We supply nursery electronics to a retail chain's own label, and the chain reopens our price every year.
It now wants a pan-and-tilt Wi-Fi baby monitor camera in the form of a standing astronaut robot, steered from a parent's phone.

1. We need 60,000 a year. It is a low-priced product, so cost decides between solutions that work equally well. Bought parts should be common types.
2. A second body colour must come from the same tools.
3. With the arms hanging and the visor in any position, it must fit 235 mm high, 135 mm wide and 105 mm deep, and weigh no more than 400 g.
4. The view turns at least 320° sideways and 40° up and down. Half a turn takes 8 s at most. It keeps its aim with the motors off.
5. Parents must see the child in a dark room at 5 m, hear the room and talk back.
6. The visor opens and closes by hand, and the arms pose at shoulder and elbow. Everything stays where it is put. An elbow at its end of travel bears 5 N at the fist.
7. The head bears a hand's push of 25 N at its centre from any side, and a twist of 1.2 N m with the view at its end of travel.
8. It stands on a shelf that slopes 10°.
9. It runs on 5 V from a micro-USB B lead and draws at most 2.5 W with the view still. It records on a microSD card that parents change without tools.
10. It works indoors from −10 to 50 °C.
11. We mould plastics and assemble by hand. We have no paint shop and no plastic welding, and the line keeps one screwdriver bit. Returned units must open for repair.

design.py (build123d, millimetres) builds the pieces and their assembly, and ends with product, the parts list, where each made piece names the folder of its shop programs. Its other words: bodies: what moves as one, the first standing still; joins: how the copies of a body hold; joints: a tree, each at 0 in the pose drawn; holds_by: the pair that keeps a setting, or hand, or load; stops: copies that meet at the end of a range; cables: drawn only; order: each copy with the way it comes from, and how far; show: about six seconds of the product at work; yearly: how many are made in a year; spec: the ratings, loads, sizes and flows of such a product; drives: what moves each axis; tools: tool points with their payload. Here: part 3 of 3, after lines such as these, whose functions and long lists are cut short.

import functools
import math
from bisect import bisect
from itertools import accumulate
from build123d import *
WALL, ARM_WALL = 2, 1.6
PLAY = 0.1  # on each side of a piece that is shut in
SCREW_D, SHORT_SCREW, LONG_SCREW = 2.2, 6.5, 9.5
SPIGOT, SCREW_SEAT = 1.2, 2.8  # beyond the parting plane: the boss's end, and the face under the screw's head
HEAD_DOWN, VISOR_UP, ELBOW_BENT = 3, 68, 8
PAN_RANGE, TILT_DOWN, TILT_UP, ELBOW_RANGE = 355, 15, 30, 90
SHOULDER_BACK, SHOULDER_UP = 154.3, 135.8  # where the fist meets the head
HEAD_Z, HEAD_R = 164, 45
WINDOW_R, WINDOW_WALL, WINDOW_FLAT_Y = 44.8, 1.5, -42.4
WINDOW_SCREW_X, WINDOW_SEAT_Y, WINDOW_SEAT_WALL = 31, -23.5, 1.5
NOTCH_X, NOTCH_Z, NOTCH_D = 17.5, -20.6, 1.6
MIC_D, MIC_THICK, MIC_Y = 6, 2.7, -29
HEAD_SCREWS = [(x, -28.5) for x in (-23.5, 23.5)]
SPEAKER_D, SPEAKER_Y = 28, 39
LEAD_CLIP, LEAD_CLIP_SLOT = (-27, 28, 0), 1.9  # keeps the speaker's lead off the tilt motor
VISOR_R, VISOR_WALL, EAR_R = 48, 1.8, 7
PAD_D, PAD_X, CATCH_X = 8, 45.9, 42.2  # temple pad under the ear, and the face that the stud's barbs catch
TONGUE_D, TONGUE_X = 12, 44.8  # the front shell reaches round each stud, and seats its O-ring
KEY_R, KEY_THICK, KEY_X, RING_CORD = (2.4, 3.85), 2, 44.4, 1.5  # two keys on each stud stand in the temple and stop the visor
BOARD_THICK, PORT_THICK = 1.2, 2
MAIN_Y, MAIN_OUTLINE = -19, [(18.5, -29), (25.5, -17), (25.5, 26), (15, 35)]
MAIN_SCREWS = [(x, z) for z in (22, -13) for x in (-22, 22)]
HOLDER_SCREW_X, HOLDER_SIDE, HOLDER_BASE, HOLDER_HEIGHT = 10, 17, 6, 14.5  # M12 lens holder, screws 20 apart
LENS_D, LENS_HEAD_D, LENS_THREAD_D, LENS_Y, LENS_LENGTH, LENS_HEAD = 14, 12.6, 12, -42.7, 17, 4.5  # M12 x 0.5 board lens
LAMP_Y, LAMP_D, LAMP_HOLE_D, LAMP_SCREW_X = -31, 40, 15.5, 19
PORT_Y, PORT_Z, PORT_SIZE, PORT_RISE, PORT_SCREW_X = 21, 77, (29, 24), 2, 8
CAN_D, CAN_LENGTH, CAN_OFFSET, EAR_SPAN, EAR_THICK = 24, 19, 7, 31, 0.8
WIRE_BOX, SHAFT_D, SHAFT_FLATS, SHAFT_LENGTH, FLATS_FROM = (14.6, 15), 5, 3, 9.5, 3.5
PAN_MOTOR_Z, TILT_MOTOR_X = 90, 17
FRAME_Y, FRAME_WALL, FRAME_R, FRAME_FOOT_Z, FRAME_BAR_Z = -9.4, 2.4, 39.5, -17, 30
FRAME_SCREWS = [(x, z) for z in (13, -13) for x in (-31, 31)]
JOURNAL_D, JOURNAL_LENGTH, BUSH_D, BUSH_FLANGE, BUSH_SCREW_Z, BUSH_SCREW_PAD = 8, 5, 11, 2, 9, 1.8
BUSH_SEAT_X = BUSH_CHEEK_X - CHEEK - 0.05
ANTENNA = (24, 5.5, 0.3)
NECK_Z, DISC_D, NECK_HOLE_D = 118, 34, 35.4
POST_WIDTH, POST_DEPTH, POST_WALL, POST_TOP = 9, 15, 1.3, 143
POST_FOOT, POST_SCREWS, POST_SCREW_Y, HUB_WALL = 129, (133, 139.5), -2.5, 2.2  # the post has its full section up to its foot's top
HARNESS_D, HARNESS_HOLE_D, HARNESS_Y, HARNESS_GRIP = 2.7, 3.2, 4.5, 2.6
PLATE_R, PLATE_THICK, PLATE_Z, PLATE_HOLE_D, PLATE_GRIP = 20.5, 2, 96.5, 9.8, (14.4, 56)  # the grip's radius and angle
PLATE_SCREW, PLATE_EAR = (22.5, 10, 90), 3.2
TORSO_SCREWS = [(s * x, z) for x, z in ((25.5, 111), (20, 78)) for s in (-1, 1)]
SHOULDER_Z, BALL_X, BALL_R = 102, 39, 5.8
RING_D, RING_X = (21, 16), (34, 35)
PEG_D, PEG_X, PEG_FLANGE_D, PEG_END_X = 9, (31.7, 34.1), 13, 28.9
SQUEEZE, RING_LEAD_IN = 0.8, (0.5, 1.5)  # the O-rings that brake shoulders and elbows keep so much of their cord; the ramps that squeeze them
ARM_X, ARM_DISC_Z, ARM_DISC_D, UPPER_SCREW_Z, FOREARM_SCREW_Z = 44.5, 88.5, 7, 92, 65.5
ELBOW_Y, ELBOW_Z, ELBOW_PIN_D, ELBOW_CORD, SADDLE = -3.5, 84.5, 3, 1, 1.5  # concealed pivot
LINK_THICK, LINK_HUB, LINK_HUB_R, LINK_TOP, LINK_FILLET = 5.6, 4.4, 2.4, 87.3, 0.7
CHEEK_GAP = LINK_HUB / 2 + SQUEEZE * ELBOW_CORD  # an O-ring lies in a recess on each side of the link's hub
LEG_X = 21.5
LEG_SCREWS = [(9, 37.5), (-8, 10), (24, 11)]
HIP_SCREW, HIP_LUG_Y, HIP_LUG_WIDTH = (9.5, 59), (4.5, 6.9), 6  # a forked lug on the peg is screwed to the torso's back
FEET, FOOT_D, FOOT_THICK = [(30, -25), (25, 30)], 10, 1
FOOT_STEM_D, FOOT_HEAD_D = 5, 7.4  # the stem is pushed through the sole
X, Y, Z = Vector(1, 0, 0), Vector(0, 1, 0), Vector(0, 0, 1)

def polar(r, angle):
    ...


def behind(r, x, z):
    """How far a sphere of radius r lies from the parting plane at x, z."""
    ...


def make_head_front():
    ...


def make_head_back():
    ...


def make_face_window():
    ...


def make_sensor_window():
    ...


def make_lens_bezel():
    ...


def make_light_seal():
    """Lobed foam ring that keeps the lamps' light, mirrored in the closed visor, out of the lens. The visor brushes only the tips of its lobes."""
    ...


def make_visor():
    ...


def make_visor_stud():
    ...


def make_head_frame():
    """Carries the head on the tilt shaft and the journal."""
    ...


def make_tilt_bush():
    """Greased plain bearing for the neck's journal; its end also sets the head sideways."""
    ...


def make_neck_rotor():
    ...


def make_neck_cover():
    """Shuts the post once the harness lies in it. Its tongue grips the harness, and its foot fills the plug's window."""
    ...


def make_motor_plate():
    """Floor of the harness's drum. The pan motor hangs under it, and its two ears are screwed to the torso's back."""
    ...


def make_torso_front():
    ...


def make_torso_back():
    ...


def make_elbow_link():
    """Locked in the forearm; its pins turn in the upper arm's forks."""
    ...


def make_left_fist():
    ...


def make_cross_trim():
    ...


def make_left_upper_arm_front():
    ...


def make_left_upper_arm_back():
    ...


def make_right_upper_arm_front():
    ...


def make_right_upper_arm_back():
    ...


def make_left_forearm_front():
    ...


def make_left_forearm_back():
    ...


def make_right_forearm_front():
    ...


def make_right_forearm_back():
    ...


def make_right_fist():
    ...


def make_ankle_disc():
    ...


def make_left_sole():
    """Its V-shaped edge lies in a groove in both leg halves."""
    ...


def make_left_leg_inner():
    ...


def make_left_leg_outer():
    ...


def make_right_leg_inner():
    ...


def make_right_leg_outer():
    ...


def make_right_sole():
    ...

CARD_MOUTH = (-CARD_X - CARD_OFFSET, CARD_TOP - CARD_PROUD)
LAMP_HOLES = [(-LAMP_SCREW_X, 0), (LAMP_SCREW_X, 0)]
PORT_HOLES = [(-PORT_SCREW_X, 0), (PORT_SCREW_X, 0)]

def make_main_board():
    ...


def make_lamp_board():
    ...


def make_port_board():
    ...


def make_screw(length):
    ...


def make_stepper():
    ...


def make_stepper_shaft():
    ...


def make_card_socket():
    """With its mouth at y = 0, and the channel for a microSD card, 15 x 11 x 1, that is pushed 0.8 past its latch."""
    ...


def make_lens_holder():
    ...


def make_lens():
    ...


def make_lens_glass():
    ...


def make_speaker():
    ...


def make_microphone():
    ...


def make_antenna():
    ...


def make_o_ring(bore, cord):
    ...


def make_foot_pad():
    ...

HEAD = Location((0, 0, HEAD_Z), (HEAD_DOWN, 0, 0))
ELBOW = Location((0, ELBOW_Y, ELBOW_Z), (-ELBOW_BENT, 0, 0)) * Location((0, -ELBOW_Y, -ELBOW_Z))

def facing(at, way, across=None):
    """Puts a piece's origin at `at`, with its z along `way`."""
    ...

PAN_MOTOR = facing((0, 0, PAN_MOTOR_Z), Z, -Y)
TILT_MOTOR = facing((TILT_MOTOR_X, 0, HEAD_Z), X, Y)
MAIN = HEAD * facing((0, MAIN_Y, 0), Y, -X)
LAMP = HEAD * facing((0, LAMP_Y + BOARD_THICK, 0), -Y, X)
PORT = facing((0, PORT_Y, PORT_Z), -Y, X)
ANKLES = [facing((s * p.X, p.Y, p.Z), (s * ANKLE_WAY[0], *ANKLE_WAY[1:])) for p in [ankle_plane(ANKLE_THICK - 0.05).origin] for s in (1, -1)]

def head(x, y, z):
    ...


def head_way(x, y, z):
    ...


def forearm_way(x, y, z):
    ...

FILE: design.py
if __name__ == "__main__":
    short, long, stepper, shaft = make_screw(SHORT_SCREW), make_screw(LONG_SCREW), make_stepper(), make_stepper_shaft()
    link, cross, stud, disc, pad = make_elbow_link(), make_cross_trim(), make_visor_stud(), make_ankle_disc(), make_foot_pad()
    visor_ring, shoulder_ring, elbow_ring = make_o_ring(PAD_D, RING_CORD), make_o_ring(PEG_D, RING_CORD), make_o_ring(ELBOW_PIN_D, ELBOW_CORD)
    lens = HEAD * facing((0, LENS_Y, 0), -Y, X)
    assembly = Compound(children=[
        Location() * make_torso_back(),  # Torso back-1
        Location() * make_torso_front(),  # Torso front-1
        *[facing((x, SCREW_SEAT, z), Y) * long for x, z in TORSO_SCREWS],  # Torso screw
        PORT * make_port_board(),  # Port board-1
        *[PORT * Location((x, y, PORT_THICK)) * short for x, y in PORT_HOLES],  # Port board screw
        Location() * make_motor_plate(),  # Motor plate-1
        *[facing((s * PLATE_SCREW[0], PLATE_SCREW[1] - PLATE_THICK, PLATE_SCREW[2]), -Y) * short for s in (1, -1)],  # Plate screw
        *[place * stepper for place in (PAN_MOTOR, TILT_MOTOR)],  # Stepper motor
        *[place * shaft for place in (facing((0, 0, PAN_MOTOR_Z), Z, X), HEAD * facing((TILT_MOTOR_X, 0, 0), X, Y))],  # Stepper shaft
        *[place * facing((CAN_OFFSET, s * EAR_SPAN / 2, z), way) * short for place, z, way in ((PAN_MOTOR, -EAR_THICK, -Z), (TILT_MOTOR, 0, Z)) for s in (-1, 1)],  # Motor screw
        Location() * make_neck_rotor(),  # Neck rotor-1
        Location() * make_neck_cover(),  # Neck cover-1
        *[facing((POST_WIDTH / 2, POST_SCREW_Y, z), X) * short for z in POST_SCREWS],  # Neck screw
        HEAD * make_head_frame(),  # Head frame-1
        *[HEAD * facing((x, FRAME_Y + FRAME_WALL, z), Y) * long for x, z in FRAME_SCREWS],  # Frame screw
        HEAD * make_tilt_bush(),  # Tilt bush-1
        HEAD * facing((BUSH_SEAT_X - BUSH_FLANGE, 0, BUSH_SCREW_Z), -X) * short,  # Bush screw-1
        HEAD * facing((0, FRAME_Y + FRAME_WALL, FRAME_BAR_Z + 4.5), Y, X) * make_antenna(),  # Antenna-1
        HEAD * make_head_front(),  # Head front-1
        HEAD * make_head_back(),  # Head back-1
        *[HEAD * facing((x, SCREW_SEAT, z), Y) * long for x, z in HEAD_SCREWS],  # Head screw
        HEAD * make_face_window(),  # Face window-1
        *[HEAD * facing((s * WINDOW_SCREW_X, WINDOW_SEAT_Y + WINDOW_SEAT_WALL, 0), Y) * short for s in (-1, 1)],  # Window screw
        HEAD * make_sensor_window(),  # Sensor window-1
        HEAD * make_lens_bezel(),  # Lens bezel-1
        HEAD * facing((0, WINDOW_FLAT_Y, 0), -Y, X) * make_light_seal(),  # Light seal-1
        LAMP * make_lamp_board(),  # Lamp board-1
        *[LAMP * facing((x, y, 0), -Z) * short for x, y in LAMP_HOLES],  # Lamp board screw
        MAIN * make_main_board(),  # Main board-1
        MAIN * Location((*CARD_MOUTH, BOARD_THICK)) * make_card_socket(),  # Card socket-1
        *[MAIN * Location((x, y, BOARD_THICK)) * short for x, y in MAIN_SCREWS],  # Main board screw
        HEAD * facing((0, MAIN_Y, 0), -Y, X) * make_lens_holder(),  # Lens holder-1
        *[MAIN * Location((s * HOLDER_SCREW_X, 0, BOARD_THICK)) * short for s in (-1, 1)],  # Holder screw
        lens * make_lens(),  # Lens barrel-1
        lens * make_lens_glass(),  # Lens glass-1
        HEAD * facing((NOTCH_X, MIC_Y, NOTCH_Z), Y) * make_microphone(),  # Microphone-1
        HEAD * facing((0, SPEAKER_Y, 0), Y) * make_speaker(),  # Speaker-1
        HEAD * Rotation(-VISOR_UP, 0, 0) * make_visor(),  # Visor-1
        *[HEAD * Rotation(0, turn, 0) * stud for turn in (0, 180)],  # Visor stud
        *[HEAD * facing((s * (TONGUE_X + behind(VISOR_R - VISOR_WALL, (PAD_D + RING_CORD) / 2, 0)) / 2, 0, 0), X) * visor_ring for s in (1, -1)],  # Visor friction ring
        *[facing((s * (PEG_X[0] - PLAY - SQUEEZE * RING_CORD / 2), 0, SHOULDER_Z), X) * shoulder_ring for s in (1, -1)],  # Shoulder friction ring
        *[facing((s * (ARM_X + k * (LINK_HUB / 2 + CHEEK_GAP) / 2), ELBOW_Y, ELBOW_Z), X) * elbow_ring for k in (1, -1) for s in (1, -1)],  # Elbow friction ring
        Location() * make_left_upper_arm_front(),  # Left upper arm front-1
        Location() * make_left_upper_arm_back(),  # Left upper arm back-1
        Location() * make_right_upper_arm_front(),  # Right upper arm front-1
        Location() * make_right_upper_arm_back(),  # Right upper arm back-1
        *[facing((s * ARM_X, SCREW_SEAT, UPPER_SCREW_Z), Y) * short for s in (1, -1)],  # Upper arm screw
        *[ELBOW * Location((x, 0, 0)) * link for x in (0, -2 * ARM_X)],  # Elbow link
        ELBOW * make_left_forearm_front(),  # Left forearm front-1
        ELBOW * make_left_forearm_back(),  # Left forearm back-1
        ELBOW * make_right_forearm_front(),  # Right forearm front-1
        ELBOW * make_right_forearm_back(),  # Right forearm back-1
        *[ELBOW * facing((s * ARM_X, SCREW_SEAT, FOREARM_SCREW_Z), Y) * short for s in (1, -1)],  # Forearm screw
        ELBOW * make_left_fist(),  # Left fist-1
        ELBOW * make_right_fist(),  # Right fist-1
        *[ELBOW * Rotation(0, 0, turn) * cross for turn in (0, 180)],  # Cross trim
        Location() * make_left_leg_inner(),  # Left leg inner-1
        Location() * make_left_leg_outer(),  # Left leg outer-1
        Location() * make_right_leg_inner(),  # Right leg inner-1
        Location() * make_right_leg_outer(),  # Right leg outer-1
        *[facing((s * (LEG_X - SCREW_SEAT), y, z), X * -s) * long for s in (1, -1) for y, z in LEG_SCREWS],  # Leg screw
        *[facing((s * HIP_SCREW[0], HIP_LUG_Y[0], HIP_SCREW[1]), -Y) * long for s in (1, -1)],  # Hip screw
        Location() * make_left_sole(),  # Left sole-1
        Location() * make_right_sole(),  # Right sole-1
        *[place * disc for place in ANKLES],  # Ankle disc
        *[Location((s * x, y, FOOT_THICK)) * pad for s in (1, -1) for x, y in FEET],  # Foot pad
    ])


# ---------------------------------------------------------------- product


def copies(name, *numbers):
    return [f"{name}-{n}" for n in numbers]


def one(*names):
    return [f"{name}-1" for name in names]


def made(finish, material, *names):
    return {name: {"folder": name.lower().replace(" ", "_"), "material": material, "finish": finish} for name in names}


def put(names, way=None, travel=30):
    return {"put": names if isinstance(names, list) else [names], **({"from": list(way), "travel": travel} if way else {})}


SIDES = (("Left", 1, 1), ("Right", 2, -1))  # name, number of its copies, sign of x
STEPPER = "24BYJ48 geared stepper motor, 5 V, 1:64"
LENS = "M12 x 0.5 board lens, 3.6 mm"
BACK, FRONT = head_way(0, 1, 0), head_way(0, -1, 0)


def arm_steps(side, n, s):
    return [{"group": f"{side} arm", "steps": [
        put(f"{side} forearm front-1"), put(f"{side} fist-1", forearm_way(0, 0, -1), 15), put(f"Elbow link-{n}", forearm_way(0, 1, 0)),
        put(f"{side} forearm back-1", forearm_way(0, 1, 0)), put(f"Forearm screw-{n}", forearm_way(0, 1, 0), 20), put(f"Cross trim-{n}", X * s, 10),
        put(f"Elbow friction ring-{n}", X * s, 10), put(f"Elbow friction ring-{n + 2}", X * -s, 10),
        put(f"{side} upper arm front-1", -Y), put(f"{side} upper arm back-1", Y), put(f"Upper arm screw-{n}", Y, 20),
        put(f"Shoulder friction ring-{n}", X * -s, 10)]}]


def leg_steps(side, n, s):
    return [{"group": f"{side} leg", "steps": [
        put(f"{side} leg outer-1"), put(f"Ankle disc-{n}", X * -s, 45), put(f"{side} sole-1", X * -s, 45), put(f"{side} leg inner-1", X * -s, 45), put(copies("Leg screw", 3 * n - 2, 3 * n - 1, 3 * n), X * -s),
        put(copies("Foot pad", 2 * n - 1, 2 * n), -Z, 10)]}]


# Plugs on the boards, in each board's own x and y
HARNESS_PLUG, TILT_PLUG, SPEAKER_PLUG, ANTENNA_PLUG = (-12, -17.8), (12, -17.8), (13, -24.4), (-12.5, 21.5)
LAMP_PLUG, MIC_PLUG = (-12, -24.4), (-21.5, -5)  # like those above, upright on the face that is open to the assembler
SHUTTER_PLUG, LAMP_BOARD_PLUG = (8, -25.3), (0, -15.5)  # lying; plugged before their boards go in
PORT_HARNESS_PLUG, PORT_PAN_PLUG = (0, 10.2), (0, -6.3)
PLUG_HEIGHT, PLUG_MOUTH = 3.6, 2.6  # of an upright plug; from a lying plug's origin to its mouth
CORE_D, COAX_D = 0.8, 1.1
MOTOR_CORES, PAIR = ("blue", "#e878a8", "yellow", "orange", "red"), ("red", "black")


def lead(d, colours, *points):
    """Cores side by side, one of each colour. Points are (body, place, direction); those on the head are in its own coordinates."""
    points = [(body, *map(Vector, (head(*at), head_way(*way)) if body == "head" else (at, way))) for body, at, way in points]
    across = [X]
    for (_, _, a), (_, _, b) in zip(points, points[1:]):
        across.append(across[-1].rotate(Axis((0, 0, 0), a.cross(b)), a.get_angle(b)) if a.cross(b).length > 1e-6 else across[-1])
    return [{"d": d, "finish": f"{colour} plastic",
             "through": [[body, list(at + side * (k - (len(colours) - 1) / 2) * (d + PLAY)), list(way)] for (body, at, way), side in zip(points, across)]} for k, colour in enumerate(colours)]

def rear_plug(plug):
    """The mouth of an upright plug on the main board."""
    return -plug[0], MAIN_Y + BOARD_THICK + PLUG_HEIGHT, plug[1]


def front_plug(plug):
    """The mouth of a lying plug on the main board; it faces down."""
    return -plug[0], MAIN_Y - PLUG_HEIGHT / 2, plug[1] - PLUG_MOUTH


def cables():
    """All leads lie inside."""
    port_y, lamp_mouth = PORT_Y - PORT_THICK, (0, LAMP_Y + BOARD_THICK + PLUG_HEIGHT / 2, LAMP_BOARD_PLUG[1] - PLUG_MOUTH)
    box_y, pan_z, grip = CAN_OFFSET + WIRE_BOX[1], PORT_Z + PORT_PAN_PLUG[1], polar(*PLATE_GRIP)
    in_post = ((HARNESS_GRIP - HARNESS_HOLE_D) / 2, HARNESS_Y)
    return [
        # Neck harness, bought with both plugs: a loop by which it is plugged before the pan drive goes in; gripped in the motor plate; one loose turn in the rotor's drum;
        # gripped in the post; a loop under the tilt motor. Its eight twisted wires are drawn as one strand
        *lead(HARNESS_D, ["black"], ("torso", (0, port_y - PLUG_HEIGHT, PORT_Z + PORT_HARNESS_PLUG[1]), -Y), ("torso", (-7, 6, 87), (-0.9, -0.3, -0.2)), ("torso", (-14, 4.5, 79), (-0.1, 0.1, -0.7)),
              ("torso", (-3, 8, 69), (1, 0, 0.2)), ("torso", (7.5, 10, 81), (0.1, 0.2, 1)), ("torso", (*grip, PLATE_Z - 6), Z), ("torso", (*grip, PLATE_Z), Z),
              ("torso", (9.5, 2.5, 106), -Y), ("torso", (0.5, -13, 102.5), (-0.8, -0.4, -0.1)),
              ("neck", (-13, -5.5, 101.5), (-0.1, 1, 0.1)), ("neck", (-6.5, 4, 104.5), (0.8, 0.2, 0.3)), ("neck", (*in_post, 113.5), Z), ("neck", (*in_post, POST_FOOT + 2), Z),
              ("neck", (0, 2.5, POST_TOP - 2), Z), ("neck", (8.5, 1, 149.2), X), ("neck", (18, 1.5, 147.5), (1, 0.1, -0.3)),
              ("head", (27, 10.5, -19.5), (0, 1, -0.1)), ("head", (18.5, 19, -21), (-1, 0, -0.1)), ("head", (10, 10.5, -22), -Y), ("head", rear_plug(HARNESS_PLUG), -Y)),
        # pan motor, with a loop in the pelvis
        *lead(CORE_D, MOTOR_CORES, ("torso", (0, 1.5 - box_y, PAN_MOTOR_Z - CAN_LENGTH), -Z), ("torso", (0, -16, 60), (0, 0.7, -0.7)), ("torso", (0, 0, 55), Y),
              ("torso", (0, 11.5, 64), Z), ("torso", (0, port_y - PLUG_HEIGHT, pan_z), Y)),
        # tilt motor
        *lead(CORE_D, MOTOR_CORES, ("neck", (3, box_y, HEAD_Z), Y), ("neck", (0, 29, 157), (-0.5, 0, -0.85)), ("neck", (-9, 21, 147), (-0.4, -0.85, -0.3)),
              ("head", (-12, 0, -21), -Y), ("head", rear_plug(TILT_PLUG), -Y)),
        # lamp board, round the main board's lower edge
        *lead(CORE_D, [*PAIR, "yellow", "white"], ("head", lamp_mouth, -Z), ("head", (4, -25.5, -27.5), (0.5, 0.5, -0.7)), ("head", (10.5, -18.4, -32.5), (0.3, 1, 0)),
              ("head", (12, -10, -28), Z), ("head", rear_plug(LAMP_PLUG), -Y)),
        # microphone, round its side
        *lead(CORE_D, PAIR, ("head", (NOTCH_X + 1, MIC_Y + MIC_THICK, NOTCH_Z + 0.5), Y), ("head", (23, -22.5, -18.5), (1, 0.1, 0.5)), ("head", (26.5, -22.5, -11), Z),
              ("head", (27.8, -18.4, -5), Y), ("head", (24.8, -11.3, -5), -X), ("head", rear_plug(MIC_PLUG), -Y)),
        # shutter
        *lead(CORE_D, PAIR, ("head", front_plug(SHUTTER_PLUG), -Z), ("head", (-11.5, -22, -31), -X), ("head", (-15.5, -24.5, -24), Z), ("head", (-13.5, -25.5, -11), (0.2, 0.3, 1)),
              ("head", (-HOLDER_SIDE / 2, -23.4, -6), X)),
        # speaker: its loop beside the tilt bush lets the shells stand 45 apart while it is plugged
        *lead(CORE_D, PAIR, ("head", rear_plug(SPEAKER_PLUG), Y), ("head", (-18, -1, -23), (-0.7, 0.6, 0.35)), ("head", (-30, 2, -8), (-0.3, 0, 1)), ("head", (-30, 3, 13), (0.3, 0.2, 1)),
              ("head", (-24, 13, 24), (0.1, 1, 0)), ("head", (-25.5, 24.5, 13), (-0.2, 0.4, -1)), ("head", LEAD_CLIP, -Z), ("head", (-20, 29, -8), X), ("head", (-9, SPEAKER_Y - 2.7, -3), Y)),
        # antenna
        *lead(COAX_D, ["grey"], ("head", (-ANTENNA_PLUG[0], MAIN_Y + BOARD_THICK + 1.8, ANTENNA_PLUG[1]), X), ("head", (16.8, -11, 23.5), Y), ("head", (17, -2, 29), Z),
              ("head", (ANTENNA[0] / 2 - 1, FRAME_Y + FRAME_WALL + 0.9, FRAME_BAR_Z + 4.5), -X)),
    ]


product = {
    "name": "Robot-shaped baby monitor camera",
    "yearly": 60000,
    "pieces": {
        **made("white plastic", "ABS", "Head front", "Head back", "Torso front", "Torso back", "Neck rotor", "Neck cover", "Motor plate", "Head frame",
               *(f"{side} {name}" for side, _, _ in SIDES for name in ("upper arm front", "upper arm back", "forearm front", "forearm back", "leg inner", "leg outer", "sole"))),
        **made("black plastic", "ABS", "Left fist", "Right fist", "Cross trim", "Ankle disc", "Lens bezel"),
        **made("#08080a plastic", "PC", "Face window"),  # passes infrared
        **made("#0d0b0a plastic", "PC", "Visor"),  # smoked
        **made("#2c3260 plastic", "PC", "Sensor window"),
        **made("black plastic", "acetal (POM)", "Visor stud"),
        **made("white plastic", "acetal (POM)", "Tilt bush"),
        **made("white plastic", "PA6-GF30", "Elbow link"),
        **made("#262626 foam", "foam", "Light seal"),
        **made("green", "FR4", "Main board", "Lamp board", "Port board"),
        "Stepper motor": {"bought": STEPPER, "finish": "zinc steel", "material": "steel DC01", "grams": 27},
        "Stepper shaft": {"bought": STEPPER, "finish": "brass", "material": "brass C360", "grams": 2},
        "Card socket": {"bought": "push-push microSD socket Hirose DM3AT-SF-PEJM5", "finish": "nickel", "material": "stainless steel 304", "grams": 0.6},
        "Lens holder": {"bought": "M12 lens holder with infrared-cut shutter, 3.3 V", "finish": "black plastic", "material": "PA6-GF30", "grams": 3,
                        "threads": [{"male": False, "d": LENS_THREAD_D, "pitch": 0.5, "from": [0, 0, HOLDER_HEIGHT], "to": [0, 0, HOLDER_BASE]}]},
        "Lens barrel": {"bought": LENS, "finish": "black plastic", "material": "PC", "grams": 4,
                        "threads": [{"male": True, "d": LENS_THREAD_D, "pitch": 0.5, "from": [0, 0, -LENS_HEAD - 3], "to": [0, 0, -LENS_LENGTH]}]},
        "Lens glass": {"bought": LENS, "finish": "#16261f glass", "material": "glass", "grams": 0.3},
        "Speaker": {"bought": "speaker 28 mm, 8 ohm, 1.5 W", "finish": "zinc steel", "material": "steel DC01", "grams": 6},
        "Microphone": {"bought": "electret microphone 6 x 2.7", "finish": "aluminium", "material": "aluminium 5052-H32", "grams": 0.3},
        "Antenna": {"bought": "self-adhesive flexible Wi-Fi antenna 2.4 GHz with U.FL lead", "finish": "black plastic", "material": "PET", "grams": 0.4},
        "Visor friction ring": {"bought": f"ORING {PAD_D}x{RING_CORD}", "material": "silicone"},  # 40 Shore A, greased, squeezed 19% under the domed half of the ear: the pair brakes with 13 to 18 mN m, which the tilt drive holds
        "Shoulder friction ring": {"bought": f"ORING {PEG_D}x{RING_CORD}", "material": "silicone"},  # 50 Shore A, dry: about 60 mN m
        "Elbow friction ring": {"bought": f"ORING {ELBOW_PIN_D}x{ELBOW_CORD}", "material": "silicone"},  # 70 Shore A, dry: about 25 mN m a pair
        "Foot pad": {"bought": f"push-in silicone foot {FOOT_D} x {FOOT_THICK}, stem {FOOT_STEM_D}", "finish": "black plastic", "material": "silicone", "grams": 0.2},
        **{f"{name} screw": {"bought": f"TAPPING {SCREW_D}x{LONG_SCREW}"} for name in ("Torso", "Head", "Frame", "Leg", "Hip")},
        **{f"{name} screw": {"bought": f"TAPPING {SCREW_D}x{SHORT_SCREW}"}
           for name in ("Port board", "Plate", "Motor", "Neck", "Bush", "Window", "Lamp board", "Main board", "Holder", "Upper arm", "Forearm")},
    },
    "bodies": {
        "torso": one("Torso back"),
        "neck": [*one("Neck rotor", "Neck cover", "Stepper shaft"), "Stepper motor-2", *copies("Neck screw", 1, 2), *copies("Motor screw", 3, 4)],
        "head": [*one("Head front", "Head back", "Head frame", "Tilt bush", "Bush screw", "Antenna", "Face window", "Sensor window", "Lens bezel", "Light seal", "Lamp board",
                      "Main board", "Card socket", "Lens holder", "Lens barrel", "Lens glass", "Microphone", "Speaker"), "Stepper shaft-2",
                 *(c for name in ("Frame screw", "Main board screw") for c in copies(name, 1, 2, 3, 4)),
                 *(c for name in ("Head screw", "Window screw", "Lamp board screw", "Holder screw", "Visor stud", "Visor friction ring") for c in copies(name, 1, 2))],
        "visor": one("Visor"),
        **{f"{side.lower()} upper arm": [*one(f"{side} upper arm front", f"{side} upper arm back"), f"Upper arm screw-{n}", f"Shoulder friction ring-{n}"] for side, n, _ in SIDES},
        **{f"{side.lower()} forearm": [*one(f"{side} forearm front", f"{side} forearm back", f"{side} fist"), f"Forearm screw-{n}", f"Cross trim-{n}", f"Elbow link-{n}",
                                       *copies("Elbow friction ring", n, n + 2)]
           for side, n, _ in SIDES},
    },
    "joins": [
        *([name, "Face window-1", "glue"] for name in one("Sensor window", "Lens bezel", "Light seal")),
        ["Microphone-1", "Head front-1", "glue"], ["Speaker-1", "Head back-1", "glue"], ["Antenna-1", "Head frame-1", "glue"],
        ["Card socket-1", "Main board-1", "solder"],  # reflowed with the board's other parts
        ["Lens barrel-1", "Lens holder-1", "glue"],  # a drop locks the thread after focusing
        ["Head back-1", "Head frame-1", "snap"],
        *([stud, "Head front-1", "snap"] for stud in copies("Visor stud", 1, 2)),
        ["Stepper shaft-1", "Neck rotor-1", "press"], ["Stepper shaft-2", "Head frame-1", "press"],  # on the crush ribs
        *([f"Cross trim-{n}", f"{side} forearm front-1", "glue"] for side, n, _ in SIDES),
        *([f"Ankle disc-{n}", f"{side} leg outer-1", "glue"] for side, n, _ in SIDES),
        *([pad, f"{side} sole-1", "snap"] for side, n, _ in SIDES for pad in copies("Foot pad", 2 * n - 1, 2 * n)),
    ],
    "joints": [
        {"name": "pan", "type": "hinge", "on": "torso", "moves": "neck", "at": [0, 0, NECK_Z], "axis": [0, 0, 1], "range": [-PAN_RANGE / 2, PAN_RANGE / 2]},
        {"name": "tilt", "type": "hinge", "on": "neck", "moves": "head", "at": [0, 0, HEAD_Z], "axis": [-1, 0, 0], "range": [HEAD_DOWN - TILT_DOWN, HEAD_DOWN + TILT_UP]},
        {"name": "visor", "type": "hinge", "on": "head", "moves": "visor", "at": [0, 0, HEAD_Z], "axis": [-1, 0, 0], "range": [-VISOR_UP, 0], "holds_by": ["Visor friction ring-1", "Visor-1"]},
        *({"name": f"{side.lower()} shoulder", "type": "hinge", "on": "torso", "moves": f"{side.lower()} upper arm", "at": [s * RING_X[0], 0, SHOULDER_Z], "axis": [-1, 0, 0],
           "range": [-SHOULDER_BACK, SHOULDER_UP], "holds_by": [f"Shoulder friction ring-{n}", "Torso back-1"]} for side, n, s in SIDES),
        *({"name": f"{side.lower()} elbow", "type": "hinge", "on": f"{side.lower()} upper arm", "moves": f"{side.lower()} forearm", "at": [s * ARM_X, ELBOW_Y, ELBOW_Z], "axis": [-1, 0, 0],
           "range": [-ELBOW_BENT, ELBOW_RANGE - ELBOW_BENT], "holds_by": [f"Elbow friction ring-{n}", f"{side} upper arm front-1"]} for side, n, s in SIDES),
    ],
    "stops": [
        *({"joint": "pan", "at": s * PAN_RANGE / 2, "between": one("Neck rotor", "Torso back")} for s in (-1, 1)),
        {"joint": "tilt", "at": HEAD_DOWN - TILT_DOWN, "between": one("Head front", "Neck rotor")},
        {"joint": "tilt", "at": HEAD_DOWN + TILT_UP, "between": one("Head back", "Neck rotor")},
        *({"joint": "visor", "at": at, "between": one("Visor", "Visor stud")} for at in (-VISOR_UP, 0)),
        # a shoulder has no stop of its own: the fist meets the head
        *({"joint": f"{side.lower()} shoulder", "at": at, "between": one(f"{side} fist", shell)}
          for side, _, _ in SIDES for at, shell in ((-SHOULDER_BACK, "Head back"), (SHOULDER_UP, "Head front"))),
        *({"joint": f"{side.lower()} elbow", "at": at, "between": [f"Elbow link-{n}", f"{side} upper arm {half}-1"]}
          for side, n, _ in SIDES for at, half in ((-ELBOW_BENT, "back"), (ELBOW_RANGE - ELBOW_BENT, "front"))),
    ],
    "drives": [
        # each stepper's 1:64 train is inside its can; the train's drag holds the axis without current
        {"joint": "pan", "by": ["Stepper motor-1", "Stepper shaft-1"], "rated": 0.03, "peak": 0.04, "speed": 30},
        {"joint": "tilt", "by": ["Stepper motor-2", "Stepper shaft-2"], "rated": 0.03, "peak": 0.04, "speed": 20},
    ],
    "tools": [{"on": "Lens barrel-1", "at": head(0, LENS_Y, 0), "payload_kg": 0}],
    # Rails   5 V, 2 A: mains adapter > micro-USB > 1.5 A fuse on the port board > neck harness (two wires each way) > main board
    #         3.3 V, 0.6 A; 1.8 V, 0.3 A; 1.0 V, 0.6 A: three step-down converters; 2.8 V, 0.05 A: linear regulator
    # Pan stepper, 5 V, 0.1 A a phase: ULN2803A outputs 5 to 8 (0.5 A each) > neck harness > port board > the motor's lead
    # Tilt stepper, the same: ULN2803A outputs 1 to 4 > the motor's lead
    # Lamps, 5 V, 0.18 A (six strings of two at 30 mA): MOSFET on the lamp board; light sensor: analogue input of the processor, read while the lamps are off; both by the lamp lead
    # Shutter, 3.3 V, 0.11 A: DRV8837 > its lead. Speaker: PAM8302A > its lead. Microphone: audio input, 2.8 V bias > its lead
    # Image sensor and reset switch sit on the main board. No encoders, brakes or stop button: the steppers home against their stops and stall harmlessly
    "cables": cables(),
    "order": [
        {"group": "camera", "steps": [
            put("Main board-1"), put("Card socket-1", BACK, 10), put("Lens holder-1", FRONT), put(copies("Holder screw", 1, 2), BACK, 15),
            put(one("Lens barrel", "Lens glass"), FRONT, 20)]},
        {"group": "face", "steps": [put("Face window-1"), put("Lens bezel-1", BACK), put("Sensor window-1", BACK, 10), put("Light seal-1", FRONT, 10)]},
        {"group": "gimbal", "steps": [
            put("Neck rotor-1"), {"put": ["Neck cover-1"], "path": [[0, 0, WALL + 0.2], [30, 0, 0]]},
            put(copies("Neck screw", 1, 2), X, 15), put(["Stepper motor-2", "Stepper shaft-2"], X, 40), put(copies("Motor screw", 3, 4), X, 15),
            {"put": ["Head frame-1"], "path": [[6.1, 0, 0], head_way(0, -40, 0)]}, put("Tilt bush-1", -X), put("Bush screw-1", -X, 15), put("Antenna-1", BACK, 10)]},
        {"group": "back of head", "steps": [put("Head back-1"), put("Speaker-1", FRONT, 55)]},
        {"group": "head", "steps": [
            put("Head front-1"), put("@face", FRONT, 40), put(copies("Window screw", 1, 2), BACK, 35), put("Microphone-1", BACK, 35),
            put("Lamp board-1", BACK, 40), put(copies("Lamp board screw", 1, 2), BACK, 40), put("@camera", BACK, 50), put(copies("Main board screw", 1, 2, 3, 4), BACK),
            put("@gimbal", BACK, 45), put(copies("Frame screw", 1, 2, 3, 4), BACK),
            put("Visor friction ring-1", X, 10), put("Visor friction ring-2", -X, 10), put("Visor-1", head_way(0, *polar(1, 180 - VISOR_UP)), 60),
            put("Visor stud-1", X, 15), put("Visor stud-2", -X, 15), put("@back of head", BACK, 45), put(copies("Head screw", 1, 2), BACK, 35)]},
        {"group": "pan drive", "steps": [
            put("Motor plate-1"), put(["Stepper motor-1", "Stepper shaft-1"], -Z), put(copies("Motor screw", 1, 2), -Z), put("@head", Z, 15)]},
        *(step for side, n, s in SIDES for step in arm_steps(side, n, s) + leg_steps(side, n, s)),
        put("Torso back-1"), put("Port board-1", -Y), put(copies("Port board screw", 1, 2), -Y),
        *(step for side, n, _ in SIDES for step in (put(f"@{side} leg", -Y, 75), put(f"Hip screw-{n}", -Y))),
        put("@pan drive", -Y, 75), put(copies("Plate screw", 1, 2), -Y, 40),
        *(put(f"@{side} arm", -Y, 75) for side, _, _ in SIDES),  # each stays wedged on its O-ring
        put("Torso front-1", -Y, 50), put(copies("Torso screw", 1, 2, 3, 4), Y, 40),
    ],
    "show": [
        {"move": {"pan": 90, "tilt": 20}, "seconds": 1.5},
        {"move": {"pan": -90, "tilt": -10, "left shoulder": 60, "left elbow": 45}, "seconds": 2},
        {"move": {"pan": 0, "tilt": 10, "visor": -VISOR_UP, "right shoulder": 60, "right elbow": 45}, "seconds": 1.3},
        {"light": True, "seconds": 0.5},
        {"move": {"tilt": 0, "visor": 0, "left shoulder": 0, "left elbow": 0, "right shoulder": 0, "right elbow": 0}, "seconds": 1.2},
    ],
    "spec": {"size": [120, 93, 208], "grams": 345, "volts": 5, "watts": 2.5, "celsius": [-10, 50]},  # the size is that with the visor closed
}
